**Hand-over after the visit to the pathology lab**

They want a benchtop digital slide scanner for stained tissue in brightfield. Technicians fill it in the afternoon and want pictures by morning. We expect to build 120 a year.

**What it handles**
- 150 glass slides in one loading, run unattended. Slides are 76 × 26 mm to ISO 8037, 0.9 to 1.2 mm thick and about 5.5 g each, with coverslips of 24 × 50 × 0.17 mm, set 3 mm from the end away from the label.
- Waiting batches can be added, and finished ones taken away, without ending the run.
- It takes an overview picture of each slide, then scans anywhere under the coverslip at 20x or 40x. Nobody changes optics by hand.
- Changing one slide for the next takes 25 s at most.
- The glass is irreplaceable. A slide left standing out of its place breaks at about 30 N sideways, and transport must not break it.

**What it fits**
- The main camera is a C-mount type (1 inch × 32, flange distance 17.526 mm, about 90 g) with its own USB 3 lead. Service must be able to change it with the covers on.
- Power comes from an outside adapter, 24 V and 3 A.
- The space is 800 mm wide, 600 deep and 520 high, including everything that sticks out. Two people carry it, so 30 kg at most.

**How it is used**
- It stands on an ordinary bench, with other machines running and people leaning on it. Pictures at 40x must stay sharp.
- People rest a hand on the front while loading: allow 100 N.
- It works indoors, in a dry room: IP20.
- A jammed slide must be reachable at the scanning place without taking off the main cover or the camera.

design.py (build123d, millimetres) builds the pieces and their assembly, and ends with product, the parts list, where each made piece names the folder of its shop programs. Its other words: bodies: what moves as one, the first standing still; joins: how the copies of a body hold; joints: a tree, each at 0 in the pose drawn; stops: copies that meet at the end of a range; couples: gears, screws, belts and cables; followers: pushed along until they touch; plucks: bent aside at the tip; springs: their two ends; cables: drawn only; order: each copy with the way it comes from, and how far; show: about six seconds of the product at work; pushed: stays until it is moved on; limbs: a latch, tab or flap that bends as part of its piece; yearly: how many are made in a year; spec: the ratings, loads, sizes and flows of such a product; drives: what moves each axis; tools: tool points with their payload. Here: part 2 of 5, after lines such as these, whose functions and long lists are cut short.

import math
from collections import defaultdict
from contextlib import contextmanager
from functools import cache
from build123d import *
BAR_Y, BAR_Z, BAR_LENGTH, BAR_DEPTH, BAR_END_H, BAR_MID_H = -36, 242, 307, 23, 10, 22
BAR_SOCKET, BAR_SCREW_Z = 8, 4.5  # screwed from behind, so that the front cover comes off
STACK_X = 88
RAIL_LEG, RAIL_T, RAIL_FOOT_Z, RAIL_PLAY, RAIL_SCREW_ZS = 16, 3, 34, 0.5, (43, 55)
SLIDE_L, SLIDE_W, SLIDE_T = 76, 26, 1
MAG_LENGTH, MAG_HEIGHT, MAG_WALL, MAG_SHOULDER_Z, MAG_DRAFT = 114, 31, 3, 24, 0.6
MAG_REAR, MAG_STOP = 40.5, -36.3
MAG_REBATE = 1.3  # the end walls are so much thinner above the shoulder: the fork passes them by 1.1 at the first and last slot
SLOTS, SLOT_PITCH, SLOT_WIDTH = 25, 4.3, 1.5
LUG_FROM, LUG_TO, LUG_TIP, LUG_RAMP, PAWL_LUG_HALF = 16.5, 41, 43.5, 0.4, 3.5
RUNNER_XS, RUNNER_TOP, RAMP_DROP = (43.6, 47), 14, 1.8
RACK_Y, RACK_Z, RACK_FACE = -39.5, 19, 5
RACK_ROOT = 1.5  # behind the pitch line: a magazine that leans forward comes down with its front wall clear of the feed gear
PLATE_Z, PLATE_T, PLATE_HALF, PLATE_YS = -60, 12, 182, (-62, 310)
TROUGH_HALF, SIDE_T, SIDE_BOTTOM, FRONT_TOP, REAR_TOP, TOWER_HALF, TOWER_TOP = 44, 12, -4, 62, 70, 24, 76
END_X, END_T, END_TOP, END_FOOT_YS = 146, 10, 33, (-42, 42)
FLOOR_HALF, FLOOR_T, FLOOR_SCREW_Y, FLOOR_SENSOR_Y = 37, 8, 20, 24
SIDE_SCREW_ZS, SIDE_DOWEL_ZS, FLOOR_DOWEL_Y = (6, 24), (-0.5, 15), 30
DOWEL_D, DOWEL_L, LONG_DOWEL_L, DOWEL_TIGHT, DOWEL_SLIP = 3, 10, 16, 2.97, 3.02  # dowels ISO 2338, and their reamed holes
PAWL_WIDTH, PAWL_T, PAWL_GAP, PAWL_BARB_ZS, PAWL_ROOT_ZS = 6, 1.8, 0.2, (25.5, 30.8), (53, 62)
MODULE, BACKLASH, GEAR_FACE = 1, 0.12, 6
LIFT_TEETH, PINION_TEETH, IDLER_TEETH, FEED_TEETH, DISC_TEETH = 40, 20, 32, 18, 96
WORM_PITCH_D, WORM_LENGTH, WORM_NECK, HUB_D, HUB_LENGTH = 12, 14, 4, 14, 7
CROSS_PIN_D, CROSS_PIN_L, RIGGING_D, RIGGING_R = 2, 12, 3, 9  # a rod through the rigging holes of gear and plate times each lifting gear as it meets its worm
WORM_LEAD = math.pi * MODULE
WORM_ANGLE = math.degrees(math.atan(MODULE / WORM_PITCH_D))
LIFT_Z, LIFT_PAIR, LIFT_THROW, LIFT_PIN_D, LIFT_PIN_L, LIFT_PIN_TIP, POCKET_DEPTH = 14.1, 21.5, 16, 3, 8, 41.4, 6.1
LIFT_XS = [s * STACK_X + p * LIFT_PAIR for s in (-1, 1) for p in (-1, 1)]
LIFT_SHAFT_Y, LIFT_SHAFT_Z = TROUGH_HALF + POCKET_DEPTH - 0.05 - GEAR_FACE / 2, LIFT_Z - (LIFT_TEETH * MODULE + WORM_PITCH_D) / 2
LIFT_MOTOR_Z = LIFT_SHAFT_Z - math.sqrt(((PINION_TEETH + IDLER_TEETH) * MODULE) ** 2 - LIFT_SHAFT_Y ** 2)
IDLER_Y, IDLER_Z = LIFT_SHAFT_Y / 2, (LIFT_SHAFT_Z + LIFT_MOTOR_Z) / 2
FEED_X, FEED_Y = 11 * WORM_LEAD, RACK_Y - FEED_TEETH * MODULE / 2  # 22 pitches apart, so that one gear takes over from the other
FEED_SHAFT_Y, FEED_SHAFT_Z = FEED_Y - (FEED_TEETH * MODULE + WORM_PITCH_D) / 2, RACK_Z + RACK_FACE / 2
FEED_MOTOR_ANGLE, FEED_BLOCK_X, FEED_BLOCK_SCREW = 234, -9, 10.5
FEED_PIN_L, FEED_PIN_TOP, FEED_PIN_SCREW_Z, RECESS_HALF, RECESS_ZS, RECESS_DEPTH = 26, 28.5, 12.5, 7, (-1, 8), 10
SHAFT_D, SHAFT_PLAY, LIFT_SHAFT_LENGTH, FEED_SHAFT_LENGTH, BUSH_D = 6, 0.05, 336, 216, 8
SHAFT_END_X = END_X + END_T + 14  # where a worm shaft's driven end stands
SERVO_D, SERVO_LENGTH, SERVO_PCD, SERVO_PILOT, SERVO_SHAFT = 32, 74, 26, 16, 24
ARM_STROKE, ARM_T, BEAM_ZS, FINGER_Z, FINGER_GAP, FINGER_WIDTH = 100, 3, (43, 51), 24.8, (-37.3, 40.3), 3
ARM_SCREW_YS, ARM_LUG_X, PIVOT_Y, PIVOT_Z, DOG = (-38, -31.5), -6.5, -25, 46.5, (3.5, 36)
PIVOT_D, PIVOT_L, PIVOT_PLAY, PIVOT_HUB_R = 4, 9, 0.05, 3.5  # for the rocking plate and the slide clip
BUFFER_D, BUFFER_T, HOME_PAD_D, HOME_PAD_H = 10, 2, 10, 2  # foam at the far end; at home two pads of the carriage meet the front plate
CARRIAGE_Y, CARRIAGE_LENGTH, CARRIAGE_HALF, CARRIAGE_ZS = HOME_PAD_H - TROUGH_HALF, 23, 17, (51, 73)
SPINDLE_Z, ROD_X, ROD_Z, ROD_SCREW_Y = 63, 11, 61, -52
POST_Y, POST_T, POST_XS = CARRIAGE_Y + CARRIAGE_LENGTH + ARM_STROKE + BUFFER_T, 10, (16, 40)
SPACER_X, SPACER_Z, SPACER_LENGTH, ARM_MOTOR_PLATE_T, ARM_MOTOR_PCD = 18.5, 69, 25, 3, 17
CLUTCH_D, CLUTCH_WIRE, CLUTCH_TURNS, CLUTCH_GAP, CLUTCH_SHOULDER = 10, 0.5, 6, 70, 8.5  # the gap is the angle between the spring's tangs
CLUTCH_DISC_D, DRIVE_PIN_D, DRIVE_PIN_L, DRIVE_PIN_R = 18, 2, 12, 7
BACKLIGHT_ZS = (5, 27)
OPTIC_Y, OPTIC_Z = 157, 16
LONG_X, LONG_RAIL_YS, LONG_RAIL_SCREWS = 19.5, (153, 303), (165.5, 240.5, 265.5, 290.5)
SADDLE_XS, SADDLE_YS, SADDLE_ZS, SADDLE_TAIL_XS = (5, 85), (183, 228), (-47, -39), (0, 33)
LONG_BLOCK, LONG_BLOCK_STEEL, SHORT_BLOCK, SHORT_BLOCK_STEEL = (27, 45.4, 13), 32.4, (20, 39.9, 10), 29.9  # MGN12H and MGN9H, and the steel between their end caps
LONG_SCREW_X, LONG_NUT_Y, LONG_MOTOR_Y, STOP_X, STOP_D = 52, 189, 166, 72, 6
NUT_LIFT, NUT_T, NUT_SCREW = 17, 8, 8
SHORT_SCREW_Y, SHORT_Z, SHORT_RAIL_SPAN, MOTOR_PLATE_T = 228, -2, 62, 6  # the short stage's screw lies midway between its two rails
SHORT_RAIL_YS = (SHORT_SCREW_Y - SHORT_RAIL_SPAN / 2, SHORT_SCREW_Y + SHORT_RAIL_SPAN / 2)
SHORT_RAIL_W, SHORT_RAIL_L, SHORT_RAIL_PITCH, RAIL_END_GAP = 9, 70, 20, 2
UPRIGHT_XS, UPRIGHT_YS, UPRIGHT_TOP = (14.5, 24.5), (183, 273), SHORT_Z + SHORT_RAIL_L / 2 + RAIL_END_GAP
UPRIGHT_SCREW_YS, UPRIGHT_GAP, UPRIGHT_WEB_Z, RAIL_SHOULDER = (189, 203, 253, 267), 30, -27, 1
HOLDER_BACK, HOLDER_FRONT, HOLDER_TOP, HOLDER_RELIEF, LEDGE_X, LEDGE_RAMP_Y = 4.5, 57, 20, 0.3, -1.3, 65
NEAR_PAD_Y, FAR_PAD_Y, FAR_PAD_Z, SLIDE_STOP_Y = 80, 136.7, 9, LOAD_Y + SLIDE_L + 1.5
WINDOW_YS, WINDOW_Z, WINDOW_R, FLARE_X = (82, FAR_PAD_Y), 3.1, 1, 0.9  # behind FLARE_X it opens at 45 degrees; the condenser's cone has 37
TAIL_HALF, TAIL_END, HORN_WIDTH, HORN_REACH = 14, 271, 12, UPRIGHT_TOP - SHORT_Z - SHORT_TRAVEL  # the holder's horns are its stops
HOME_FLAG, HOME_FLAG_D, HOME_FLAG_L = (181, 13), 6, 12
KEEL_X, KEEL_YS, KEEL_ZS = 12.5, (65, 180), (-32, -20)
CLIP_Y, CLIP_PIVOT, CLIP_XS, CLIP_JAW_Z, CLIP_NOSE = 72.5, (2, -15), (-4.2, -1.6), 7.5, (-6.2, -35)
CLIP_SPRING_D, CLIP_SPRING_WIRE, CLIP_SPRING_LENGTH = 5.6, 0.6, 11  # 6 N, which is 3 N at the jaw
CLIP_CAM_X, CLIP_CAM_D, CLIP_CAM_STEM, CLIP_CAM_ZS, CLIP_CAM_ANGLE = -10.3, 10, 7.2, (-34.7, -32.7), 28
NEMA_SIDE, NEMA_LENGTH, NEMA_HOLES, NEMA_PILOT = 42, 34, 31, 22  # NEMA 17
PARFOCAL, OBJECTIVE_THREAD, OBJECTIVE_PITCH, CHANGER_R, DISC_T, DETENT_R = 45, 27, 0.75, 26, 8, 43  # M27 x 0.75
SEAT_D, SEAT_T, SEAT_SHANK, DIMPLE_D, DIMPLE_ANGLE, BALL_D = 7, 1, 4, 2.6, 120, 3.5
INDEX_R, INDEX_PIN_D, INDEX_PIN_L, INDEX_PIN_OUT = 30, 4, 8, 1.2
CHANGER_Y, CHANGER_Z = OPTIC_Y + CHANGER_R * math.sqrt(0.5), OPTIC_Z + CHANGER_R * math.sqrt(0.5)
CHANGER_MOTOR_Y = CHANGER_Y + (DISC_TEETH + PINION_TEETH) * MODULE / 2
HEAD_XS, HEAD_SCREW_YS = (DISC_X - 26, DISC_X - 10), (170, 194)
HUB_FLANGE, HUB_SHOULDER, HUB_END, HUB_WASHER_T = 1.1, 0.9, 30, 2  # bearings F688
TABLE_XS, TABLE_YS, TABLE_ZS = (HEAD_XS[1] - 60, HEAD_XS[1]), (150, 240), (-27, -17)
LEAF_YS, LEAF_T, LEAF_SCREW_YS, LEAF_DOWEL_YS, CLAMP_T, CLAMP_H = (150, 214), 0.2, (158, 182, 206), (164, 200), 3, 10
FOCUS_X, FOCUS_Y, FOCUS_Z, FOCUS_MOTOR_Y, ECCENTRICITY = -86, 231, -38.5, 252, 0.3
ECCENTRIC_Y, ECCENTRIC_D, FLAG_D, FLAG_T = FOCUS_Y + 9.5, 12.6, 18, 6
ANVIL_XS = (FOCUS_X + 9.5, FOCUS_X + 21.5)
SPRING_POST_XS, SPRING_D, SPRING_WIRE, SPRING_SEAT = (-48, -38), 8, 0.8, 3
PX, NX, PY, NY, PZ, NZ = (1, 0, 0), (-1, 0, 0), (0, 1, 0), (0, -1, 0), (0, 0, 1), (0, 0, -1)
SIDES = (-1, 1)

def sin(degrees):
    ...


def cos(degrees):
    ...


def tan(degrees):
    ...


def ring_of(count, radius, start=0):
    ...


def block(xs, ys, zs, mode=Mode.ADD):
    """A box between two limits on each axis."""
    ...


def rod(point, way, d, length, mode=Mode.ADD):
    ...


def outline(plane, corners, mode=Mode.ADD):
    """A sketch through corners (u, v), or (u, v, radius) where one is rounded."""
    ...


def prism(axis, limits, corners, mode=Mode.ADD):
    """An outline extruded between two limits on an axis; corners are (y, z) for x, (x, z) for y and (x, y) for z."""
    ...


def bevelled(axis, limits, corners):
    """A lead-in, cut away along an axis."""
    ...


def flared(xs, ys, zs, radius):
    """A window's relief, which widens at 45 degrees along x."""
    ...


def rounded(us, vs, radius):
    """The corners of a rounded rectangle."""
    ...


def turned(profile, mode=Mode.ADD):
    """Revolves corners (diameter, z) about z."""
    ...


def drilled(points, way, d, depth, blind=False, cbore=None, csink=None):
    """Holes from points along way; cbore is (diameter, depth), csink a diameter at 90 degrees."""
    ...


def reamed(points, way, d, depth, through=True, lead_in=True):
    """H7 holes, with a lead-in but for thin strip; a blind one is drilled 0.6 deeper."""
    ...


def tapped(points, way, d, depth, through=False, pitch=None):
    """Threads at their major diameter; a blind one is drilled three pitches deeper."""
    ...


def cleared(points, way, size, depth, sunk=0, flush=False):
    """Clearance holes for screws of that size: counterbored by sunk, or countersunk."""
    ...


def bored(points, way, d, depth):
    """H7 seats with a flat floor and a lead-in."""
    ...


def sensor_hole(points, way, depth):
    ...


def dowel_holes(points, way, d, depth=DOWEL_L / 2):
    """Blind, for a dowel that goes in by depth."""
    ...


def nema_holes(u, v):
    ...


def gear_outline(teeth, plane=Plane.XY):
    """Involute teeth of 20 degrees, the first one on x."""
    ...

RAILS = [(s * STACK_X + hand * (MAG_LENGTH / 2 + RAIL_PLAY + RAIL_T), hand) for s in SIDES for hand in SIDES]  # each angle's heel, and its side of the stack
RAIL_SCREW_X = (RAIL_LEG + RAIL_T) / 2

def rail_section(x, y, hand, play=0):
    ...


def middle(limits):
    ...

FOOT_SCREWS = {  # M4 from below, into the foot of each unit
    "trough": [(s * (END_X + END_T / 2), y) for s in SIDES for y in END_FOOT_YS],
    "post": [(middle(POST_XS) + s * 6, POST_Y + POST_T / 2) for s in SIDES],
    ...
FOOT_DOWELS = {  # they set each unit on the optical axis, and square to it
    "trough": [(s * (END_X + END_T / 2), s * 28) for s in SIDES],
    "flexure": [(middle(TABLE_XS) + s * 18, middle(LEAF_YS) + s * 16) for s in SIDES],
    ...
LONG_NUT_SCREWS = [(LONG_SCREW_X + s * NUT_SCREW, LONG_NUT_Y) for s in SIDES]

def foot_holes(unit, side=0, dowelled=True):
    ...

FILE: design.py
# ================================================================ feeder
FEED_MOTOR = (FEED_SHAFT_Y + PINION_TEETH * MODULE * cos(FEED_MOTOR_ANGLE), FEED_SHAFT_Z + PINION_TEETH * MODULE * sin(FEED_MOTOR_ANGLE))
SERVOS = {-1: (*FEED_MOTOR, FEED_MOTOR_ANGLE + 45, 4), 1: (0, LIFT_MOTOR_Z, 90, 2)}  # by end of the trough: y, z, and angle and count of the screws that a key reaches
TROUGH_SCREWS = [(s * y, z) for s in SIDES for y, z in [(TROUGH_HALF + SIDE_T / 2, z) for z in SIDE_SCREW_ZS] + [(FLOOR_SCREW_Y, -FLOOR_T / 2)]]
TROUGH_DOWELS = [(s * y, z) for s in SIDES for y, z in [(TROUGH_HALF + SIDE_T / 2, z) for z in SIDE_DOWEL_ZS] + [(FLOOR_DOWEL_Y, -FLOOR_T / 2)]]
SIDE_OUT = TROUGH_HALF + SIDE_T
ARM_HOME, ARM_END, SLOT_SENSOR = (0, middle(BEAM_ZS)), (14, 69.5), (-4 * SLOT_PITCH, OPTIC_Z)


def servo_screws(end):
    y, z, start, count = SERVOS[end]
    return [(y + u, z + v) for u, v in ring_of(count, SERVO_PCD / 2, start)]


def end_plate(end):
    outside, way = lambda points: [(end * (END_X + END_T), y, z) for y, z in points], (-end, 0, 0)
    nose = [(-76, END_TOP, 8), (-98, 18, 10), (-98, -14, 10)] if end < 0 else [(-60, END_TOP, 4)]
    with BuildPart() as plate:
        prism("x", (end * END_X, end * (END_X + END_T)), [(-60, PLATE_Z), (60, PLATE_Z), (60, END_TOP, 4), *nose])
        cleared(outside(TROUGH_SCREWS), way, 4, END_T, sunk=4.5)
        reamed(outside(TROUGH_DOWELS), way, DOWEL_TIGHT, END_T)
        reamed(outside([(s * LIFT_SHAFT_Y, LIFT_SHAFT_Z) for s in SIDES] + [(FEED_SHAFT_Y, FEED_SHAFT_Z)] * (end < 0)), way, BUSH_D, END_T)
        bored(outside([SERVOS[end][:2]]), way, SERVO_PILOT + 0.05, END_T)
        cleared(outside(servo_screws(end)), way, 3, END_T, flush=True)
        if end > 0:
            reamed(outside((s * IDLER_Y, IDLER_Z) for s in SIDES), way, 5, END_T)
            y = FOOT_DOWELS["trough"][1][1]  # this dowel stands in a slot, which takes up what the trough's length strays by
            block((END_X, END_X + END_T), (y - DOWEL_SLIP / 2, y + DOWEL_SLIP / 2), (PLATE_Z, PLATE_Z + DOWEL_L / 2 + 0.5), Mode.SUBTRACT)
        foot_holes("trough", end, dowelled=end < 0)
    return plate.part


def make_left_end_plate():
    return end_plate(-1)


def make_right_end_plate():
    return end_plate(1)


def side_plate_features(side):
    """Pockets and axle seats of four lifting gears, the pawl's groove, and the threads and dowel holes in both ends."""
    reach, face = LIFT_TEETH * MODULE / 2 + 2, side * TROUGH_HALF
    with BuildSketch(Plane.XZ.offset(-face)) as pockets:
        with Locations(*[(s * STACK_X, LIFT_Z) for s in SIDES]):
            SlotCenterToCenter(2 * LIFT_PAIR, 2 * reach)
    extrude(pockets.sketch, amount=POCKET_DEPTH, dir=(0, side, 0), mode=Mode.SUBTRACT)
    groove, floor = PAWL_WIDTH / 2 + PAWL_GAP, face + side * POCKET_DEPTH
    block((STACK_X - groove, STACK_X + groove), (face, floor), (LIFT_Z, TOWER_TOP), Mode.SUBTRACT)
    cleared([(STACK_X, side * SIDE_OUT, middle(PAWL_ROOT_ZS))], (0, -side, 0), 3, SIDE_T - POCKET_DEPTH)
    reamed([(x, floor, LIFT_Z) for x in LIFT_XS], (0, side, 0), 5, SIDE_T - POCKET_DEPTH)
    drilled([(x, floor, LIFT_Z + RIGGING_R) for x in LIFT_XS], (0, side, 0), RIGGING_D, SIDE_T - POCKET_DEPTH)
    for end in SIDES:
        tapped([(end * END_X, face + side * SIDE_T / 2, z) for z in SIDE_SCREW_ZS], (-end, 0, 0), 4, 8)
        dowel_holes([(end * END_X, face + side * SIDE_T / 2, z) for z in SIDE_DOWEL_ZS], (-end, 0, 0), DOWEL_SLIP, LONG_DOWEL_L - END_T)


def make_front_plate():
    inside, outside = (lambda points, y=y: [(x, y, z) for x, z in points] for y in (-TROUGH_HALF, -SIDE_OUT))
    half = [(END_X, SIDE_BOTTOM), (END_X, FRONT_TOP), (TOWER_HALF, FRONT_TOP, 6.5), (TOWER_HALF, TOWER_TOP, 3)]
    with BuildPart() as plate:
        prism("y", (-SIDE_OUT, -TROUGH_HALF), half + [(-x, *rest) for x, *rest in half[::-1]])
        side_plate_features(-1)
        for s in SIDES:
            prism("y", (-SIDE_OUT, -TROUGH_HALF), rounded((s * FEED_X - 12.5, s * FEED_X + 12.5), (RACK_Z - 0.1, RACK_Z + RACK_FACE + 0.1), 2.2), Mode.SUBTRACT)
            prism("y", (-SIDE_OUT, RECESS_DEPTH - SIDE_OUT), rounded((s * FEED_X - RECESS_HALF, s * FEED_X + RECESS_HALF), RECESS_ZS, 2.2), Mode.SUBTRACT)
        reamed([(s * FEED_X, FEED_Y, SIDE_BOTTOM) for s in SIDES], PZ, 4.02, FEED_PIN_TOP - SIDE_BOTTOM, through=False)
        tapped(outside((s * FEED_X, FEED_PIN_SCREW_Z) for s in SIDES), PY, 3, SIDE_OUT + FEED_Y - 1, through=True)
        tapped(inside((x - hand * RAIL_SCREW_X, z) for x, hand in RAILS for z in RAIL_SCREW_ZS), NY, 3, SIDE_T, through=True)
        tapped(inside([(FEED_BLOCK_X, FEED_SHAFT_Z + s * FEED_BLOCK_SCREW) for s in SIDES] + [(s * SPACER_X, SPACER_Z) for s in SIDES]), NY, 3, SIDE_T, through=True)
        reamed(inside((s * ROD_X, ROD_Z) for s in SIDES), NY, 6.01, SIDE_T)  # the rods slip in and take set screws, so the bearing's seat between them stays round
        tapped([(s * ROD_X, ROD_SCREW_Y, TOWER_TOP) for s in SIDES], NZ, 3, TOWER_TOP - ROD_Z - 1.5, through=True)
        reamed(inside([DOG]), NY, 2.97, SIDE_T)
        drilled(inside([(0, SPINDLE_Z)]), NY, 11.5, SIDE_T)
        bored(inside([(0, SPINDLE_Z)]), NY, 12.99, 5.5)  # 686, with clearance C3
        sensor_hole(inside([ARM_HOME]), NY, SIDE_T)
    return plate.part


def make_rear_plate():
    """It guides the two lowest magazines of each stack; arm and slide leave through the notch."""
    half = [(END_X, SIDE_BOTTOM), (END_X, REAR_TOP, 3), (TOWER_HALF, REAR_TOP, 3), (TOWER_HALF, 40, 6.5), (9, 40, 2), (9, 2, 6.5)]
    with BuildPart() as plate:
        prism("y", (TROUGH_HALF, SIDE_OUT), half + [(-x, *rest) for x, *rest in half[::-1]])
        side_plate_features(1)
        sensor_hole([(SLOT_SENSOR[0], TROUGH_HALF, SLOT_SENSOR[1])], PY, SIDE_T)
        sensor_hole([(LIFT_XS[3], TROUGH_HALF + POCKET_DEPTH, LIFT_Z + LIFT_THROW)], PY, SIDE_T - POCKET_DEPTH)
    return plate.part


def make_trough_floor():
    with BuildPart() as floor:
        block((-END_X, END_X), (-FLOOR_HALF, FLOOR_HALF), (-FLOOR_T, 0))
        for end in SIDES:
            tapped([(end * END_X, s * FLOOR_SCREW_Y, -FLOOR_T / 2) for s in SIDES], (-end, 0, 0), 4, 8)
            dowel_holes([(end * END_X, s * FLOOR_DOWEL_Y, -FLOOR_T / 2) for s in SIDES], (-end, 0, 0), DOWEL_SLIP, LONG_DOWEL_L - END_T)
        sensor_hole([(s * STACK_X, FLOOR_SENSOR_Y, 0) for s in SIDES], NZ, FLOOR_T)
    return floor.part


def make_stack_pawl():
    """y = 0 is the trough's wall. A rising magazine bends it aside; it holds the output stack while no pin does."""
    (low, high), (root, top), back, tip = PAWL_BARB_ZS, PAWL_ROOT_ZS, PAWL_GAP + PAWL_T, LIFT_PIN_TIP - TROUGH_HALF
    with BuildPart() as pawl:
        prism("x", (-PAWL_WIDTH / 2, PAWL_WIDTH / 2), [(PAWL_GAP, low), (back, low), (back, root, 2.1), (POCKET_DEPTH, root), (POCKET_DEPTH, top), (PAWL_GAP, top),
                                                       (PAWL_GAP, high, 0.85), (tip, high), (tip, high - 0.6)])
        tapped([(0, POCKET_DEPTH, middle(PAWL_ROOT_ZS))], NY, 3, POCKET_DEPTH - PAWL_GAP, through=True)
    return pawl.part


def rail(hand):
    with BuildPart() as piece:
        prism("z", (RAIL_FOOT_Z, BAR_Z + BAR_SOCKET), rail_section(0, 0, hand))
        cleared([(-hand * RAIL_SCREW_X, RAIL_T, z) for z in RAIL_SCREW_ZS], NY, 3, RAIL_T, flush=True)
        tapped([(-hand * RAIL_SCREW_X, RAIL_T, BAR_Z + BAR_SCREW_Z)], NY, 3, RAIL_T, through=True)
    return piece.part


def make_left_rail():
    return rail(-1)


def make_right_rail():
    return rail(1)


def axle_seat():
    """The bore of a gear that runs on a gear axle; the head sinks into the face at +z."""
    face = GEAR_FACE / 2
    turned([(0, -face), (6.6, -face), (6, 0.3 - face), (6, face - 1.6), (9.5, face - 1.6), (9.5, face), (0, face)], Mode.SUBTRACT)


def lifting_gear(hand):
    twist = hand * math.degrees(GEAR_FACE * tan(WORM_ANGLE) / (LIFT_TEETH * MODULE / 2))
    with BuildPart() as gear:
        teeth = gear_outline(LIFT_TEETH, Plane.XY.offset(-GEAR_FACE / 2).rotated((0, 0, -twist / 2)))
        add(Solid.extrude_linear_with_rotation(teeth, (0, 0, 0), (0, 0, GEAR_FACE), twist))
        axle_seat()
        drilled([(s * LIFT_THROW, 0, GEAR_FACE / 2) for s in SIDES], NZ, LIFT_PIN_D - 0.05, GEAR_FACE)
        drilled([(RIGGING_R, 0, GEAR_FACE / 2)], NZ, RIGGING_D, GEAR_FACE)
    return gear.part


def make_left_hand_lifting_gear():
    return lifting_gear(-1)


def make_right_hand_lifting_gear():
    return lifting_gear(1)


def make_idler():
    with BuildPart() as gear:
        extrude(gear_outline(IDLER_TEETH), amount=GEAR_FACE / 2, both=True)
        axle_seat()
    return gear.part


def make_feed_gear():
    with BuildPart() as gear:
        extrude(gear_outline(FEED_TEETH), amount=RACK_FACE)
        turned([(0, 0), (4.65, 0), (4.05, 0.3), (4.05, RACK_FACE - 0.3), (4.65, RACK_FACE), (0, RACK_FACE)], Mode.SUBTRACT)
    return gear.part


def make_gear_axle():
    with BuildPart() as axle:
        turned([(0, -5.5), (4.4, -5.5), (5.03, -5), (5.03, 0), (5.95, 0), (5.95, 4.6), (9, 4.6), (9, 5.7), (8.4, 6), (0, 6)])
    return axle.part


def shaft_bore(d, z0, z1):
    turned([(0, z0), (d + 0.6, z0), (d, z0 + 0.3), (d, z1 - 0.3), (d + 0.6, z1), (0, z1)], Mode.SUBTRACT)


def set_screw_hole(z, outer, bore):
    """M3, from -x."""
    tapped([(-outer / 2, 0, z)], PX, 3, outer / 2 - bore / 4, through=True)


def pinion(bore):
    top = GEAR_FACE + HUB_LENGTH
    with BuildPart() as gear:
        extrude(gear_outline(PINION_TEETH), amount=GEAR_FACE)
        turned([(0, GEAR_FACE), (HUB_D, GEAR_FACE), (HUB_D, top - 0.4), (HUB_D - 0.8, top), (0, top)])
        shaft_bore(bore, 0, top)
        set_screw_hole(top - HUB_LENGTH / 2, HUB_D, bore)
    return gear.part


def make_pinion():
    return pinion(SHAFT_D)


WORM_ROOT_D, WORM_TIP_D = WORM_PITCH_D - 2.5 * MODULE, WORM_PITCH_D + 2 * MODULE
WORM_GAP = WORM_LEAD / 2 + 0.25 - 2.5 * MODULE * tan(20)  # at the root
WORM_HUB_Z = -WORM_LENGTH / 2 - WORM_NECK
WORM_PIN_Z = WORM_HUB_Z - HUB_LENGTH / 2
LIFT_HUBS, FEED_HUB = (-1, 1, -1, 1), -1  # the way along x that each worm's hub points


def worm_blank():
    end, neck = WORM_LENGTH / 2, WORM_ROOT_D - 0.5
    with BuildPart() as blank:
        turned([(0, end), (neck, end), (WORM_TIP_D, end - 1.5), (WORM_TIP_D, -end), (neck, -end), (neck, WORM_HUB_Z), (HUB_D, WORM_HUB_Z),
                (HUB_D, WORM_HUB_Z - HUB_LENGTH + 0.4), (HUB_D - 0.8, WORM_HUB_Z - HUB_LENGTH), (0, WORM_HUB_Z - HUB_LENGTH)])
        shaft_bore(SHAFT_D, WORM_HUB_Z - HUB_LENGTH, end)
        drilled([(-HUB_D / 2, 0, WORM_PIN_Z)], PX, CROSS_PIN_D, HUB_D)
    return blank.part


def worm(hand):
    """Single start; a gap faces +x at z = 0."""
    rise = 2.4 * MODULE
    with BuildPart() as piece:
        add(worm_blank())
        gap = outline(Plane.XZ, [(WORM_ROOT_D / 2 + r, s * (WORM_GAP / 2 + r * tan(20))) for r, s in ((0, -1), (rise, -1), (rise, 1), (0, 1))])
        turn = Solid.sweep(gap.face(), Wire([Edge.make_helix(WORM_LEAD, WORM_LEAD, WORM_PITCH_D / 2, lefthand=hand < 0)]), is_frenet=True)
        for k in range(-3, 3):
            add(Pos(0, 0, k * WORM_LEAD) * turn, mode=Mode.SUBTRACT, clean=False)
    return piece.part


def make_left_hand_worm():
    return worm(-1)


def make_right_hand_worm():
    return worm(1)


def worm_shaft(length, pins):
    """z = 0 at the driven end. Each cross hole places and times a worm."""
    d = SHAFT_D - SHAFT_PLAY
    with BuildPart() as shaft:
        turned([(0, 0), (d - 1, 0), (d, 0.5), (d, length - 0.5), (d - 1, length), (0, length)])
        drilled([(-SHAFT_D / 2, 0, z) for z in pins], PX, CROSS_PIN_D, SHAFT_D)
    return shaft.part


def make_lift_shaft():
    return worm_shaft(LIFT_SHAFT_LENGTH, [SHAFT_END_X - x + hub * WORM_PIN_Z for x, hub in zip(LIFT_XS, LIFT_HUBS)])


def make_feed_shaft():
    return worm_shaft(FEED_SHAFT_LENGTH, [SHAFT_END_X + s * FEED_X - FEED_HUB * WORM_PIN_Z for s in SIDES])


def make_feed_bearing_block():
    foot = -SIDE_OUT - FEED_SHAFT_Y
    with BuildPart() as piece:
        prism("x", (-5, 5), [(foot, -15.5), (foot, 15.5), (foot - 16, 15.5), (foot - 16, -15.5)])
        reamed([(5, 0, 0)], NX, BUSH_D, 10)
        cleared([(0, foot - 16, s * FEED_BLOCK_SCREW) for s in SIDES], PY, 3, 16)
    return piece.part

def make_magazine():
    """Ribbed floor, two end walls, a front wall with the rack, four lugs for the lifting pins and two for the pawls.
    The end walls stand out behind: they guide it on the rear plate, and the wrong way round they keep it out of the bay."""
    half, front, lean = MAG_LENGTH / 2, RACK_Y + RACK_ROOT, tan(MAG_DRAFT)
    box = lambda z, xs, ys: outline(Plane.XY.offset(z), [(xs[0], ys[0]), (xs[1], ys[0]), (xs[1], ys[1]), (xs[0], ys[1])])
    with BuildPart() as magazine:
        extrude(box(0, (-half, half), (front, MAG_REAR)), amount=MAG_HEIGHT, taper=MAG_DRAFT)
        for xs in ((-half, 2 * MAG_WALL - half), (half - 2 * MAG_WALL, half)):
            extrude(box(0, xs, (MAG_REAR - 4, LUG_TIP)), amount=MAG_SHOULDER_Z, taper=MAG_DRAFT)
        loft([box(z, (MAG_WALL - half - k, half - MAG_WALL + k), (MAG_STOP - k, 60)) for z, k in ((MAG_WALL, 0), (MAG_WALL + 40, 40 * lean))], ruled=True, mode=Mode.SUBTRACT)
        rebate = half - MAG_WALL + MAG_REBATE
        extrude(box(MAG_SHOULDER_Z, (-rebate, rebate), (front, LUG_TIP)), amount=MAG_HEIGHT, taper=-MAG_DRAFT, mode=Mode.SUBTRACT)
        for y, way in ((MAG_STOP + 1, -1), (MAG_REAR - 3, 1)):  # the arm's fingers pass here
            prism("x", (-half, half), [(y, MAG_SHOULDER_Z), (y + way * 10, MAG_SHOULDER_Z), (y + way * 10, MAG_HEIGHT), (y - way, MAG_HEIGHT)], Mode.SUBTRACT)
        for y0, y1, height in ((MAG_STOP - 0.6, MAG_REAR - 4, 3), (MAG_STOP - 0.6, MAG_STOP + 4, 17)):
            width = (SLOT_PITCH - SLOT_WIDTH) / 2
            plan = [(-width, y0), (width, y0), (width, y1 - 2), (0.4, y1), (-0.4, y1), (-width, y1 - 2)]  # pointed, for the slide that comes back
            rib = extrude(outline(Plane.XY.offset(MAG_WALL), plan), amount=height, taper=MAG_DRAFT, mode=Mode.PRIVATE)
            with GridLocations(SLOT_PITCH, 1, SLOTS + 1, 1):
                add(rib)
        tooth = lambda y: WORM_LEAD / 4 - BACKLASH + (y - RACK_Y) * tan(20)
        count = int(half / WORM_LEAD)
        flanks = [((k + 0.5) * WORM_LEAD + s * tooth(y), y) for k in range(-count, count) for s, y in ((-1, front), (-1, RACK_Y - MODULE), (1, RACK_Y - MODULE), (1, front))]
        prism("z", (RACK_Z - 0.5, MAG_SHOULDER_Z), flanks + [(flanks[-1][0], front + 1), (flanks[0][0], front + 1)])
        for k in (*range(-count, 3 - count), *range(count - 3, count)):  # the end teeth are pointed below, to find the feed gear
            x = (k + 0.5) * WORM_LEAD
            foot = [(x + s * tooth(y), y) for s, y in ((-1, front), (-1, RACK_Y - MODULE), (1, RACK_Y - MODULE), (1, front))]
            loft([outline(Plane.XY.offset(RACK_Z - 0.5), foot + [(foot[3][0], front + 1), (foot[0][0], front + 1)]).face(), Vertex(x, front + 0.5, RACK_Z - 3.5)])
        ramp = [(0, 0, LUG_TIP - LUG_RAMP), (2.5, 0.3, LUG_TIP + LUG_RAMP), (3.5, 0.4, LUG_TIP + LUG_RAMP)]  # leads the front lugs in past the plate's edge
        plain = [(0, 0, LUG_TIP), (2.5, 0.3, LUG_TIP - 0.1)]
        short_ramp = [ramp[0], plain[1]]  # the same for the front pawl's lug, which stays clear of the plate
        runner = [(0, 0, MODULE - RACK_Y), (RUNNER_TOP, 0.2, MODULE - RACK_Y), (RUNNER_TOP + 1, 0.2, -front)]  # it slides on a rail, in line with the rack's tips

        def lug(xs, way, sections):
            (a, b), root = sorted(xs), front + 1 if way < 0 else MAG_REAR - 1
            loft([outline(Plane.XY.offset(z), [(a + k, root), (b - k, root), (b - k - 0.6, way * tip), (a + k + 0.6, way * tip)]) for z, k, tip in sections], ruled=True)

        for s in SIDES:
            lug((s * LUG_FROM, s * LUG_TO), -1, ramp)
            lug((s * LUG_FROM, s * LUG_TO), 1, plain)
            lug((-PAWL_LUG_HALF, PAWL_LUG_HALF), s, plain if s > 0 else short_ramp)
            lug([s * x for x in RUNNER_XS], -1, runner)
        crest, foot = MAG_REAR - 4, MAG_WALL - RAMP_DROP  # the floor's edge picks up a slide that comes back low
        prism("x", (MAG_WALL - half, half - MAG_WALL), [(crest, MAG_WALL), (LUG_TIP, foot), (LUG_TIP, MAG_WALL)], Mode.SUBTRACT)
    return magazine.part


# ================================================================ slide arm
def make_slide_arm():
    (front, rear), (low, high) = FINGER_GAP, BEAM_ZS
    with BuildPart() as arm:
        prism("x", (-ARM_T / 2, ARM_T / 2), [(CARRIAGE_Y, high, 1), (CARRIAGE_Y, low, 0.8), (front - FINGER_WIDTH, low, 0.8), (front - FINGER_WIDTH, FINGER_Z, 1), (front, FINGER_Z, 1), (front, low, 1),
                                             (rear, low, 1), (rear, FINGER_Z, 1), (rear + FINGER_WIDTH, FINGER_Z, 1), (rear + FINGER_WIDTH, high, 3)])
        tapped([(ARM_T / 2, y, PIVOT_Z) for y in ARM_SCREW_YS], NX, 3, ARM_T, through=True)
        reamed([(ARM_T / 2, PIVOT_Y, PIVOT_Z)], NX, 3, ARM_T)
    return arm.part


FORK_YS, FORK_ZS, FORK_HALF, FORK_SLOT, FORK_MOUTH, FORK_ANGLE = (25, 37), (-21.3, -14.5), 2.6, 2, 4.4, 60
FORK_ROOT, FORK_FUNNEL = MAG_WALL + SLIDE_W + 0.1 - PIVOT_Z, FORK_MOUTH / 2 / tan(FORK_ANGLE / 2)
ROCKER_XS, ROCKER_HUB_X = (ARM_T / 2 + PIVOT_PLAY, 4), ARM_T / 2 + PIVOT_L - PIVOT_PLAY
ROCKER_FRONT, ROCKER_REBATE_Y, ROCKER_REBATE = -7, -4, 0.7  # the rebate clears the tip of the arm's rear screw


def make_rocking_plate():
    """About its pivot. The fork straddles the slide; the dog meets the front edge and lifts it."""
    (near, far), (low, high), stop = FORK_YS, FORK_ZS, CARRIAGE_ZS[0] - PIVOT_Z
    with BuildPart() as plate:  # all but the fork stays 1 above the magazine's end walls
        prism("x", ROCKER_XS, [(ROCKER_FRONT, stop), (ROCKER_FRONT, -12), (near - 9, -12, 4), (near - 4, high), (near + 7, high), (near + 7, high + 2.5), (3, 3.6), (-3, 3.6), (-4.5, stop)])
        block((ROCKER_XS[0], ROCKER_XS[0] + ROCKER_REBATE), (ROCKER_FRONT, ROCKER_REBATE_Y), (low, stop), Mode.SUBTRACT)
        rod((ROCKER_XS[1], 0, 0), PX, 2 * PIVOT_HUB_R, ROCKER_HUB_X - ROCKER_XS[1])
        prism("x", (-FORK_HALF, FORK_HALF), [(near - 4, high), (near, high, 1.6), (near, low), (far, low), (far, high), (near, high + 3), (near - 4, high + 3)])
        bevelled("y", FORK_YS, [(-FORK_MOUTH / 2, low), (FORK_MOUTH / 2, low), (0, low + FORK_FUNNEL)])
        block((-FORK_SLOT / 2, FORK_SLOT / 2), FORK_YS, (low, FORK_ROOT), Mode.SUBTRACT)
        reamed([(ROCKER_HUB_X, 0, 0)], NX, PIVOT_D, ROCKER_HUB_X - ROCKER_XS[0])
    return plate.part


def make_pivot_pin():
    d, end = PIVOT_D - 0.04, PIVOT_L
    with BuildPart() as pin:
        turned([(0, 0.1 - ARM_T), (2.6, 0.1 - ARM_T), (3.03, 0.4 - ARM_T), (3.03, 0), (d, 0), (d, end), (6, end), (6, end + 0.7), (5.4, end + 1), (0, end + 1)])
    return pin.part


def make_arm_carriage():
    (low, high), front, lug = CARRIAGE_ZS, CARRIAGE_Y, (ARM_LUG_X, -ARM_T / 2)
    with BuildPart() as carriage:
        prism("y", (front, front + CARRIAGE_LENGTH), [(CARRIAGE_HALF, low, 2), (CARRIAGE_HALF, high, 2), (-CARRIAGE_HALF, high, 2), (-CARRIAGE_HALF, low + 3, 2), (lug[0], low + 3, 3.2),
                                                      (lug[0], 42), (lug[1], 42), (lug[1], low)])
        for s, d in zip(SIDES, (6.06, 6.15)):  # one rod guides, the other only keeps it from turning
            rod((s * ROD_X, front, ROD_Z), NY, HOME_PAD_D, HOME_PAD_H)
            reamed([(s * ROD_X, front - HOME_PAD_H, ROD_Z)], PY, d, CARRIAGE_LENGTH + HOME_PAD_H)
        tapped([(0, front, SPINDLE_Z)], PY, 8, CARRIAGE_LENGTH, through=True)
        cleared([(lug[0], y, PIVOT_Z) for y in ARM_SCREW_YS], PX, 3, lug[1] - lug[0])
    return carriage.part


SPINDLE_LENGTH = POST_Y + TROUGH_HALF + 1


def make_spindle():
    end, journal = SPINDLE_LENGTH, 6.005  # k5, for bearings 686
    with BuildPart() as spindle:
        turned([(0, -20), (5.2, -20), (journal, -19.6), (journal, 0), (7.4, 0), (8, 0.3), (8, end - 0.3), (7.4, end), (journal, end), (journal, end + 4.6), (5.2, end + 5), (0, end + 5)])
    return spindle.part


def make_tail_post():
    front = lambda points: [(x, POST_Y, z) for x, z in points]
    with BuildPart() as post:
        prism("y", (POST_Y, POST_Y + POST_T), [(POST_XS[0], PLATE_Z), (POST_XS[1], PLATE_Z), (POST_XS[1], TOWER_TOP, 16), (-20, TOWER_TOP, 3), (-20, 53, 3), (POST_XS[0], 53, 6)])
        drilled(front([(0, SPINDLE_Z)]), PY, 11.5, POST_T)
        bored(front([(0, SPINDLE_Z)]), PY, 12.99, 5.5)  # 686, with clearance C3
        reamed(front((s * ROD_X, ROD_Z) for s in SIDES), PY, 6.03, POST_T)
        sensor_hole(front([ARM_END]), PY, POST_T)
        cleared([(POST_XS[1], POST_Y + POST_T / 2, z) for z in BACKLIGHT_ZS], NX, 3, POST_XS[1] - POST_XS[0], sunk=3)
        foot_holes("post")
    return post.part


def make_arm_motor_plate():
    lift = SPACER_Z - SPINDLE_Z
    with BuildPart() as plate:
        prism("y", (-ARM_MOTOR_PLATE_T, 0), [(-24, 12, 3), (-24, -2, 3), (-10, -12, 3), (10, -12, 3), (24, -2, 3), (24, 12, 3)])
        drilled([(0, 0, 0)], NY, 10.2, ARM_MOTOR_PLATE_T)
        cleared([(s * SPACER_X, 0, lift) for s in SIDES], NY, 3, ARM_MOTOR_PLATE_T)
        cleared([(s * ARM_MOTOR_PCD / 2, 0, 0) for s in SIDES], NY, 2, ARM_MOTOR_PLATE_T)
    return plate.part


def make_clutch_sleeve(stock=0):
    """The spring slips on its hardened and ground neck."""
    d = CLUTCH_D + 2 * stock
    with BuildPart() as sleeve:
        turned([(0, 0), (10.4, 0), (11, 0.3), (11, CLUTCH_SHOULDER), (d, CLUTCH_SHOULDER), (d, 12.5 - stock), (CLUTCH_D - 1, 13), (0, 13)])
        shaft_bore(3, 0, 13)
        set_screw_hole(3, 11, 3)
    return sleeve.part


CLUTCH_R, CLUTCH_FREE_R = (CLUTCH_D + CLUTCH_WIRE) / 2 - 0.05, 4.7  # wound 1.1 under the sleeve: its grip is the slip torque, 0.013 N m
CLUTCH_PITCH, CLUTCH_WRAP, TANG_R, TANG_BEND_R = CLUTCH_WIRE + 0.05, 360 * CLUTCH_TURNS - CLUTCH_GAP, 8.5, 0.7
CLUTCH_COIL = CLUTCH_PITCH * CLUTCH_WRAP / 360
DRIVE_PIN_Y = -TANG_BEND_R - (CLUTCH_WIRE + DRIVE_PIN_D) / 2  # it lies against the first tang
DRIVE_PIN = (math.sqrt(DRIVE_PIN_R ** 2 - DRIVE_PIN_Y ** 2), DRIVE_PIN_Y)


def make_clutch_spring():
    """Its coils are drawn as a ring. The drive pin stands between the tangs, and whichever it meets unwinds the coil: the clutch slips alike both ways."""
    with BuildPart() as spring:
        turned([(2 * CLUTCH_R + s * CLUTCH_WIRE, z) for s, z in ((-1, 0), (1, 0), (1, CLUTCH_COIL + CLUTCH_WIRE), (-1, CLUTCH_COIL + CLUTCH_WIRE))])
        for s, angle, z in zip(SIDES, (0, -CLUTCH_GAP), (0, CLUTCH_COIL)):
            root = Rot(0, 0, angle) * Pos(CLUTCH_R, s * TANG_BEND_R, z + CLUTCH_WIRE / 2)
            rod(root.position, (cos(angle), sin(angle), 0), CLUTCH_WIRE - 0.02, TANG_R - CLUTCH_R)
    return spring.part


def make_clutch_disc():
    d = CLUTCH_DISC_D
    with BuildPart() as disc:
        turned([(0, 0), (d - 0.6, 0), (d, 0.3), (d, 6.7), (d - 0.6, 7), (0, 7)])
        shaft_bore(6.02, 0, 7)
        reamed([(*DRIVE_PIN, 0)], PZ, DRIVE_PIN_D, 7)
        set_screw_hole(3.5, d, 6)
    return disc.part


# ================================================================ stage
SADDLE_SCREWS = [(LONG_X + a * 10, middle(SADDLE_YS) + b * 10) for a in SIDES for b in SIDES]  # MGN12H: 20 x 20
HOLDER_SCREWS = [(y + a * 7.5, SHORT_Z + b * 8) for y in SHORT_RAIL_YS for a in SIDES for b in SIDES]  # MGN9H: 15 x 16
SHORT_NUT_SCREWS = [(SHORT_SCREW_Y + s * NUT_SCREW, SHORT_Z) for s in SIDES]
SHORT_RAIL_ZS = [SHORT_Z + (k - 1.5) * SHORT_RAIL_PITCH for k in range(4)]
LONG_SCREW_Z, SHORT_SCREW_X = SADDLE_ZS[1] + NUT_LIFT, HOLDER_BACK + NUT_LIFT
LONG_HOME, SHORT_HOME = (80, middle(SADDLE_ZS)), (8.5, HOME_FLAG[0])
BLOCK_DOWELS = [(LONG_X + (LONG_BLOCK[0] + DOWEL_D) / 2, middle(SADDLE_YS) + s * (LONG_BLOCK_STEEL / 2 - 2.2)) for s in SIDES]  # they bear on the guide block's ground steel side
UPRIGHT_DOWELS = [(UPRIGHT_XS[1] + DOWEL_D / 2, y) for y in (UPRIGHT_YS[0] + 4, UPRIGHT_YS[1] - 4)]  # the upright is pushed against these
HOLDER_LEAD_INS = ((HOLDER_FRONT, -11, 1), (FAR_PAD_Y, FAR_PAD_Z, 0.5))  # y, lower end and size
CLIP_YS = [CLIP_Y + s * (PIVOT_L / 2 - PIVOT_PLAY) for s in SIDES]
CLIP_SPRING_XS = (CLIP_XS[1], CLIP_XS[1] + CLIP_SPRING_LENGTH)


def make_saddle():
    """Its tail carries the upright's rear leg, and reaches under the holder's lower horn."""
    (left, right), (front, rear), (under, side), end, t = SADDLE_XS, SADDLE_YS, SADDLE_TAIL_XS, UPRIGHT_YS[1], SADDLE_ZS[1] - SADDLE_ZS[0]
    with BuildPart() as saddle:
        prism("z", SADDLE_ZS, [(left, front, 1.5), (right, front, 1.5), (right, rear, 1.5), (side, rear, 6), (side, end, 1.5), (under, end, 1.5), (under, rear - 14, 1.5), (left, rear - 20, 6)])
        cleared([(x, y, SADDLE_ZS[1]) for x, y in SADDLE_SCREWS], NZ, 3, t, sunk=3.2)
        cleared([(x, y, SADDLE_ZS[0]) for x, y in LONG_NUT_SCREWS + [(middle(UPRIGHT_XS), y) for y in UPRIGHT_SCREW_YS]], PZ, 3, t, sunk=3.2)
        reamed([(x, y, SADDLE_ZS[0]) for x, y in BLOCK_DOWELS], PZ, DOWEL_TIGHT, t)
        reamed([(x, y, SADDLE_ZS[1]) for x, y in UPRIGHT_DOWELS], NZ, DOWEL_TIGHT, t)
    return saddle.part


def make_upright():
    """Both rail seats are one milled face. The front rail lies against a shoulder; the rear one is tightened as the holder runs along it."""
    (face, back), (front, rear), foot = UPRIGHT_XS, UPRIGHT_YS, SADDLE_ZS[1]
    near, far = (SHORT_SCREW_Y + s * UPRIGHT_GAP / 2 for s in SIDES)
    with BuildPart() as upright:
        prism("x", UPRIGHT_XS, [(front, foot), (rear, foot), (rear, UPRIGHT_TOP), (far, UPRIGHT_TOP), (far, UPRIGHT_WEB_Z, 5.2), (near, UPRIGHT_WEB_Z, 5.2), (near, UPRIGHT_TOP), (front, UPRIGHT_TOP)])
        block((face - RAIL_SHOULDER, face), (front, SHORT_RAIL_YS[0] - SHORT_RAIL_W / 2), (foot, UPRIGHT_TOP))
        tapped([(face, y, z) for y in SHORT_RAIL_YS for z in SHORT_RAIL_ZS], PX, 3, back - face, through=True)
        for z, way in ((SADDLE_ZS[1], PZ), (UPRIGHT_TOP, NZ)):
            tapped([(middle(UPRIGHT_XS), y, z) for y in UPRIGHT_SCREW_YS], way, 3, 7)
    return upright.part


def make_nut_bracket():
    """About the lead screw, which runs along z; the foot is at -y."""
    with BuildPart() as bracket:
        prism("z", (-NUT_T / 2, NUT_T / 2), [(-13, -NUT_LIFT), (13, -NUT_LIFT), (13, 12, 6), (-13, 12, 6)])
        drilled([(0, 0, NUT_T / 2)], NZ, 10.3, NUT_T)
        cleared([(s * NUT_SCREW, 0, NUT_T / 2) for s in SIDES], NZ, 3, NUT_T)
        tapped([(s * NUT_SCREW, -NUT_LIFT, 0) for s in SIDES], PY, 3, 8.5)
    return bracket.part


def motor_seat(spot, way, depth, sunk=0):
    """Pilot and screws of a NEMA 17 motor on the far face; spot(u, v) gives a point of the near face."""
    bored([spot(0, 0)], way, NEMA_PILOT + 0.1, depth)
    cleared([spot(u, v) for u, v in nema_holes(0, 0)], way, 3, depth, sunk=sunk)


def make_long_motor_bracket():
    rear = LONG_MOTOR_Y + 8
    with BuildPart() as bracket:
        prism("y", (LONG_MOTOR_Y, rear), [(29, PLATE_Z), (86, PLATE_Z), (86, LONG_SCREW_Z + 21, 10), (29, LONG_SCREW_Z + 21, 3)])
        motor_seat(lambda u, v: (LONG_SCREW_X + u, rear, LONG_SCREW_Z + v), NY, 8)
        sensor_hole([(LONG_HOME[0], rear, LONG_HOME[1])], NY, 8)
        foot_holes("long motor")
    return bracket.part


def make_short_motor_plate():
    with BuildPart() as plate:
        prism("z", (UPRIGHT_TOP, UPRIGHT_TOP + MOTOR_PLATE_T), rounded((1, 43), (SHORT_HOME[1] - 6, UPRIGHT_YS[1]), 3))
        motor_seat(lambda u, v: (SHORT_SCREW_X + u, SHORT_SCREW_Y + v, UPRIGHT_TOP), PZ, MOTOR_PLATE_T)
        cleared([(middle(UPRIGHT_XS), y, UPRIGHT_TOP) for y in UPRIGHT_SCREW_YS], PZ, 3, MOTOR_PLATE_T)
        sensor_hole([(*SHORT_HOME, UPRIGHT_TOP)], PZ, MOTOR_PLATE_T)
    return plate.part


def make_slide_holder():
    """The slide stands on a ledge and lies on a pad at each end, both cut in one pass; the clip presses over the middle of the near pad, and doesn't bend it.
    The window between them stands 0.9 outside the coverslip, clear of the light cone. A keel stiffens it, and its tail spans both guide blocks."""
    face, bed, front, stop, top = -SLIDE_T / 2, SLIDE_T / 2, HOLDER_FRONT, SLIDE_STOP_Y, HOLDER_TOP
    (near, far), (low, high), slot_y, slot_z = KEEL_YS, KEEL_ZS, CLIP_Y + PIVOT_L / 2, 2 * CLIP_PIVOT[1] - KEEL_ZS[1]
    pocket = [(stop - 5, MAG_WALL), (stop - 5, 0.5, 1.6), (stop, 0.5, 1.6)]  # for the slide's corner
    horn = lambda s: [(SHORT_SCREW_Y + s * a * HORN_WIDTH / 2, SHORT_Z + s * reach, r) for a, reach, r in ((1, TAIL_HALF, 4.2), (1, HORN_REACH, 1), (-1, HORN_REACH, 1), (-1, TAIL_HALF, 4.2))]
    tail = [(far + 22, SHORT_Z - TAIL_HALF, 8), *horn(-1), (TAIL_END, SHORT_Z - TAIL_HALF, 2), (TAIL_END, SHORT_Z + TAIL_HALF, 2), *horn(1)]
    (flag_y, flag_z), r = HOME_FLAG, HOME_FLAG_D
    ear = [(flag_y + 2 * r, SHORT_Z + TAIL_HALF, 4.2), (flag_y + r, flag_z + r, 4), (flag_y - r, flag_z + r, 4), (flag_y - r, MAG_WALL, 4.2)]
    window = [(WINDOW_YS[1], top), (WINDOW_YS[1], WINDOW_Z, WINDOW_R), (WINDOW_YS[0], WINDOW_Z, WINDOW_R), (WINDOW_YS[0], top)]
    with BuildPart() as holder:
        prism("x", (face, HOLDER_BACK), [(front, slot_z), (slot_y, slot_z, 1.6), (slot_y, high, 1.6), (near, high), (near, low), (far + 4, low, 4), *tail, *ear,
                                         (146, MAG_WALL, 4), (146, top, 2), *window, (front, top)])
        flared((FLARE_X, HOLDER_BACK), WINDOW_YS, (WINDOW_Z, 2 * top), WINDOW_R)
        block((HOLDER_BACK, KEEL_X), KEEL_YS, KEEL_ZS)
        block((LEDGE_X, face), (front, slot_y - 2), (slot_z, MAG_WALL))  # the ledge is wider at the mouth
        prism("x", (LEDGE_X, bed), [(front, slot_z), (front + 3, slot_z), (front + 3, MAG_WALL - RAMP_DROP), (LEDGE_RAMP_Y, MAG_WALL), *pocket, (stop, top + 1), (front, top + 1)], Mode.SUBTRACT)
        prism("x", (bed, bed + HOLDER_RELIEF), [(NEAR_PAD_Y, top + 1), (NEAR_PAD_Y, MAG_WALL, 1.6), *pocket, (stop, FAR_PAD_Z, 1.6), (FAR_PAD_Y, FAR_PAD_Z), (FAR_PAD_Y, top + 1)], Mode.SUBTRACT)
        for y, z, size in HOLDER_LEAD_INS:
            bevelled("z", (z, top + 1), [(bed, y), (bed + size, y), (bed, y + size)])
        rod((face, CLIP_Y, middle(KEEL_ZS)), PX, CLIP_SPRING_D + 0.6, CLIP_SPRING_XS[1] - face, Mode.SUBTRACT)
        reamed([(CLIP_PIVOT[0], slot_y, CLIP_PIVOT[1])], PY, 3, ARM_T + 0.5, through=False)
        reamed([(face, *HOME_FLAG)], PX, HOME_FLAG_D - 0.03, HOLDER_BACK - face)
        cleared([(face, y, z) for y, z in HOLDER_SCREWS + SHORT_NUT_SCREWS], PX, 3, HOLDER_BACK - face, flush=True)
    return holder.part


def make_slide_clip():
    """A lever whose jaw presses on the slide's label end, clear of the coverslip. At the loading place the cam lifts the jaw by 1 mm."""
    (out, inner), (x, z), (nose_x, nose_z), face, r = CLIP_XS, CLIP_PIVOT, CLIP_NOSE, -SLIDE_T / 2, PIVOT_HUB_R
    flank = 0.8 + (out - nose_x) / tan(CLIP_CAM_ANGLE)
    with BuildPart() as clip:
        prism("y", CLIP_YS, [(out, CLIP_JAW_Z + 2.5, 1), (out, nose_z + flank, 3), (nose_x, nose_z + 0.8), (nose_x, nose_z - 0.8), (out, nose_z - flank), (inner, nose_z - flank),
                             (inner, z - r, 1.6), (x + r, z - r, r - 0.1), (x + r, z + r, r - 0.1), (inner, z + r, 1.6),
                             (inner, CLIP_JAW_Z - 2.5, 2), (face, CLIP_JAW_Z - 1), (face, CLIP_JAW_Z + 1), (inner, CLIP_JAW_Z + 2.5)])
        for y, s in zip(CLIP_YS, SIDES):
            bevelled("z", (CLIP_JAW_Z - 3, CLIP_JAW_Z + 3), [(face, y), (inner, y), (face, y - s * (face - inner))])
        reamed([(x, CLIP_YS[1], z)], NY, PIVOT_D, CLIP_YS[1] - CLIP_YS[0])
    return clip.part


def coil(d, wire, length):
    """A coil spring, at its fitted length."""
    with BuildPart() as spring:
        turned([(d - 2 * wire, 0), (d, 0), (d, length), (d - 2 * wire, length)])
    return spring.part


def make_clip_spring():
    return coil(CLIP_SPRING_D, CLIP_SPRING_WIRE, CLIP_SPRING_LENGTH)


def make_clip_cam():
    (low, high), stem, foot = CLIP_CAM_ZS, CLIP_CAM_STEM, PLATE_Z - 10
    cone = (CLIP_CAM_D - stem) / 2 / tan(CLIP_CAM_ANGLE)
    with BuildPart() as cam:
        turned([(0, foot), (STOP_D - 0.8, foot), (STOP_D, foot + 0.6), (STOP_D, PLATE_Z), (stem, PLATE_Z), (stem, low - cone), (CLIP_CAM_D, low), (CLIP_CAM_D, high), (stem, high + cone), (0, high + cone)])
    return cam.part


# ================================================================ focus and objective changer
DETENT, INDEX = ((CHANGER_Y + r * cos(angle), CHANGER_Z + r * sin(angle)) for r, angle in ((DETENT_R, 135), (INDEX_R, 315)))
ANVIL_SCREWS = [(middle(ANVIL_XS), FOCUS_Y + s * 5) for s in SIDES]
ANVIL_DOWELS = [(ANVIL_XS[1] + DOWEL_D / 2, y) for _, y in ANVIL_SCREWS]  # its back lies against them
HEAD_DOWELS = [(HEAD_XS[0] + 5, y) for y in (164, 213)]
LEAF_ZS = (PLATE_Z + CLAMP_H / 2, middle(TABLE_ZS))  # the rows of screws and dowels, in foot and table
FOCUS_STOP = (FOCUS_Y, middle(TABLE_ZS))
SPRING_LENGTH = SPRING_POST_XS[0] - ANVIL_XS[1] + 2 * SPRING_SEAT
DIMPLE_DEPTH = DIMPLE_D / 2 / tan(DIMPLE_ANGLE / 2)


def leaf_seats(z):
    for x, way in zip(TABLE_XS, (PX, NX)):
        tapped([(x, y, z) for y in LEAF_SCREW_YS], way, 3, 6)
        dowel_holes([(x, y, z) for y in LEAF_DOWEL_YS], way, DOWEL_TIGHT)


def make_flexure_foot():
    with BuildPart() as foot:
        block(TABLE_XS, LEAF_YS, (PLATE_Z, PLATE_Z + CLAMP_H))
        leaf_seats(LEAF_ZS[0])
        tapped([(x, y, PLATE_Z) for x, y in FOOT_SCREWS["flexure"]], PZ, 4, CLAMP_H, through=True)
        reamed([(x, y, PLATE_Z) for x, y in FOOT_DOWELS["flexure"]], PZ, DOWEL_SLIP, CLAMP_H)
    return foot.part


def make_focus_table():
    with BuildPart() as table:
        block(TABLE_XS, TABLE_YS, TABLE_ZS)
        leaf_seats(LEAF_ZS[1])
        cleared([(middle(HEAD_XS), y, TABLE_ZS[0]) for y in HEAD_SCREW_YS], PZ, 4, CLAMP_H)
        cleared([(x, y, TABLE_ZS[1]) for x, y in ANVIL_SCREWS], NZ, 3, CLAMP_H, sunk=3.2)
        reamed([(x, y, TABLE_ZS[1]) for x, y in HEAD_DOWELS], NZ, DOWEL_TIGHT, CLAMP_H)
        dowel_holes([(x, y, TABLE_ZS[0]) for x, y in ANVIL_DOWELS], PZ, DOWEL_TIGHT)
    return table.part


def make_focus_leaf():
    """Dowels in foot and table set its height. Both leaves are reamed in one jig, so that the table stands level within 0.04 in 60, or 0.7 mrad."""
    with BuildPart() as leaf:
        prism("x", (0, LEAF_T), rounded(LEAF_YS, (PLATE_Z + 0.5, TABLE_ZS[1] - 0.5), 1))
        cleared([(0, y, z) for y in LEAF_SCREW_YS for z in LEAF_ZS], PX, 3, LEAF_T)
        reamed([(0, y, z) for y in LEAF_DOWEL_YS for z in LEAF_ZS], PX, DOWEL_D + 0.01, LEAF_T, lead_in=False)
    return leaf.part


def make_leaf_clamp():
    with BuildPart() as clamp:
        prism("x", (0, CLAMP_T), rounded(LEAF_YS, (-CLAMP_H / 2, CLAMP_H / 2), 1.5))
        cleared([(0, y, 0) for y in LEAF_SCREW_YS + LEAF_DOWEL_YS], PX, 3, CLAMP_T)
    return clamp.part


def make_focus_anvil(stock=0):
    """The cam bearing rolls on its -x face, which is hardened and ground."""
    with BuildPart() as anvil:
        block((ANVIL_XS[0] - stock, ANVIL_XS[1]), (FOCUS_Y - 9, FOCUS_Y + 9), (FOCUS_Z - 8, TABLE_ZS[0]))
        rod((ANVIL_XS[1], FOCUS_Y, FOCUS_Z), NX, SPRING_D + 0.6, SPRING_SEAT, Mode.SUBTRACT)
        tapped([(x, y, TABLE_ZS[0]) for x, y in ANVIL_SCREWS], NZ, 3, 6)
    return anvil.part


def make_spring_post():
    with BuildPart() as post:
        prism("x", SPRING_POST_XS, [(FOCUS_Y - 14, PLATE_Z), (FOCUS_Y + 14, PLATE_Z), (FOCUS_Y + 14, -16, 6), (FOCUS_Y - 14, -16, 6)])
        rod((SPRING_POST_XS[0], FOCUS_Y, FOCUS_Z), PX, SPRING_D + 0.6, SPRING_SEAT, Mode.SUBTRACT)
        tapped([(SPRING_POST_XS[0], *FOCUS_STOP)], PX, 4, SPRING_POST_XS[1] - SPRING_POST_XS[0], through=True)
        foot_holes("spring post")
    return post.part


def make_focus_spring():
    return coil(SPRING_D, SPRING_WIRE, SPRING_LENGTH)


def make_focus_motor_bracket():
    front = FOCUS_MOTOR_Y - 8
    with BuildPart() as bracket:
        prism("y", (front, FOCUS_MOTOR_Y), [(FOCUS_X - 30, PLATE_Z), (FOCUS_X + 30, PLATE_Z), (FOCUS_X + 30, FOCUS_Z + 21, 8), (FOCUS_X - 30, FOCUS_Z + 21, 8)])
        motor_seat(lambda u, v: (FOCUS_X + u, front, FOCUS_Z + v), PY, 8)
        foot_holes("focus motor")
    return bracket.part


def make_eccentric():
    """The bore lies off the centre, toward -x. The half-moon flag passes the home sensor where the objective is furthest from the slide."""
    d = ECCENTRIC_D
    with BuildPart() as eccentric:
        turned([(0, 0), (d, 0), (d, 7), (10.01, 7), (10.01, 12.6), (9.2, 13), (0, 13)])  # m5, for a bearing 6800
        with BuildSketch() as flag:
            Circle(FLAG_D / 2)
            split(bisect_by=Plane.YZ)
            Circle(d / 2)
            fillet(flag.vertices().filter_by(lambda v: abs(v.X) < 0.01 and abs(v.Y) < d / 2 + 0.1), 1.6)
        extrude(amount=FLAG_T)
        reamed([(-ECCENTRICITY, 0, 13)], NZ, 5.02, 13)
        set_screw_hole(3.5, d, 5)
    return eccentric.part


def make_focus_head():
    face, t = lambda points: [(HEAD_XS[1], y, z) for y, z in points], HEAD_XS[1] - HEAD_XS[0]
    with BuildPart() as head:
        prism("x", HEAD_XS, [(TABLE_YS[0], TABLE_ZS[1]), (TABLE_YS[1] - 20, TABLE_ZS[1]), (CHANGER_MOTOR_Y + 23, 5, 8), (CHANGER_MOTOR_Y + 23, 58, 5), (190, 58, 30), (160, 73, 10),
                             (138, 73, 6), (138, 0, 10)])
        rod((HEAD_XS[1], OPTIC_Y, OPTIC_Z), NX, 22, t, Mode.SUBTRACT)
        bored(face([(CHANGER_Y, CHANGER_Z)]), NX, 15.99, t)  # one bore for both F688
        motor_seat(lambda u, v: (HEAD_XS[1], CHANGER_MOTOR_Y + u, CHANGER_Z + v), NX, t, sunk=4)
        sensor_hole(face([INDEX]), NX, t)
        tapped(face([DETENT]), NX, 6, t, through=True)
        tapped([(middle(HEAD_XS), y, TABLE_ZS[1]) for y in HEAD_SCREW_YS], PZ, 4, 8)
        dowel_holes([(x, y, TABLE_ZS[1]) for x, y in HEAD_DOWELS], PZ, DOWEL_SLIP)
    return head.part


def make_changer_disc():
    with BuildPart() as disc:
        extrude(gear_outline(DISC_TEETH), amount=DISC_T)
        shaft_bore(8, 0, DISC_T)
        tapped([(x, y, DISC_T) for x, y in ring_of(2, CHANGER_R, 45)], NZ, OBJECTIVE_THREAD, DISC_T, through=True, pitch=OBJECTIVE_PITCH)
        reamed([(x, y, 0) for x, y in ring_of(2, DETENT_R, 135)], PZ, SEAT_SHANK, DISC_T)
        reamed([(x, y, 0) for x, y in ring_of(1, INDEX_R, 315)], PZ, INDEX_PIN_D - 0.03, DISC_T)  # one pin only: it marks the 20x
    return disc.part


def make_detent_seat(stock=0):
    """The ball runs clear of the disc, climbs this hardened cone and drops into its dimple."""
    shank = SEAT_SHANK + 0.02 + 2 * stock
    with BuildPart() as seat:
        turned([(0, -5), (SEAT_SHANK - 0.6, -5), (shank, -4.6 + stock), (shank, 0), (SEAT_D, 0), (SEAT_D, 0.15), (DIMPLE_D + 0.6, SEAT_T), (DIMPLE_D, SEAT_T), (0, SEAT_T - DIMPLE_DEPTH)])
    return seat.part


def make_changer_pinion():
    return pinion(5.02)

def make_changer_shaft():
    with BuildPart() as shaft:
        turned([(0, -DISC_T), (7.3, -DISC_T), (8.04, 0.6 - DISC_T), (8.04, 0), (10.5, 0), (10.5, HUB_SHOULDER), (8, HUB_SHOULDER), (8, HUB_END - 0.8), (6.4, HUB_END), (0, HUB_END)])
    return shaft.part


def hub_ring(length):
    with BuildPart() as ring:
        turned([(8.1, 0), (10.5, 0), (10.5, length), (8.1, length)])
    return ring.part
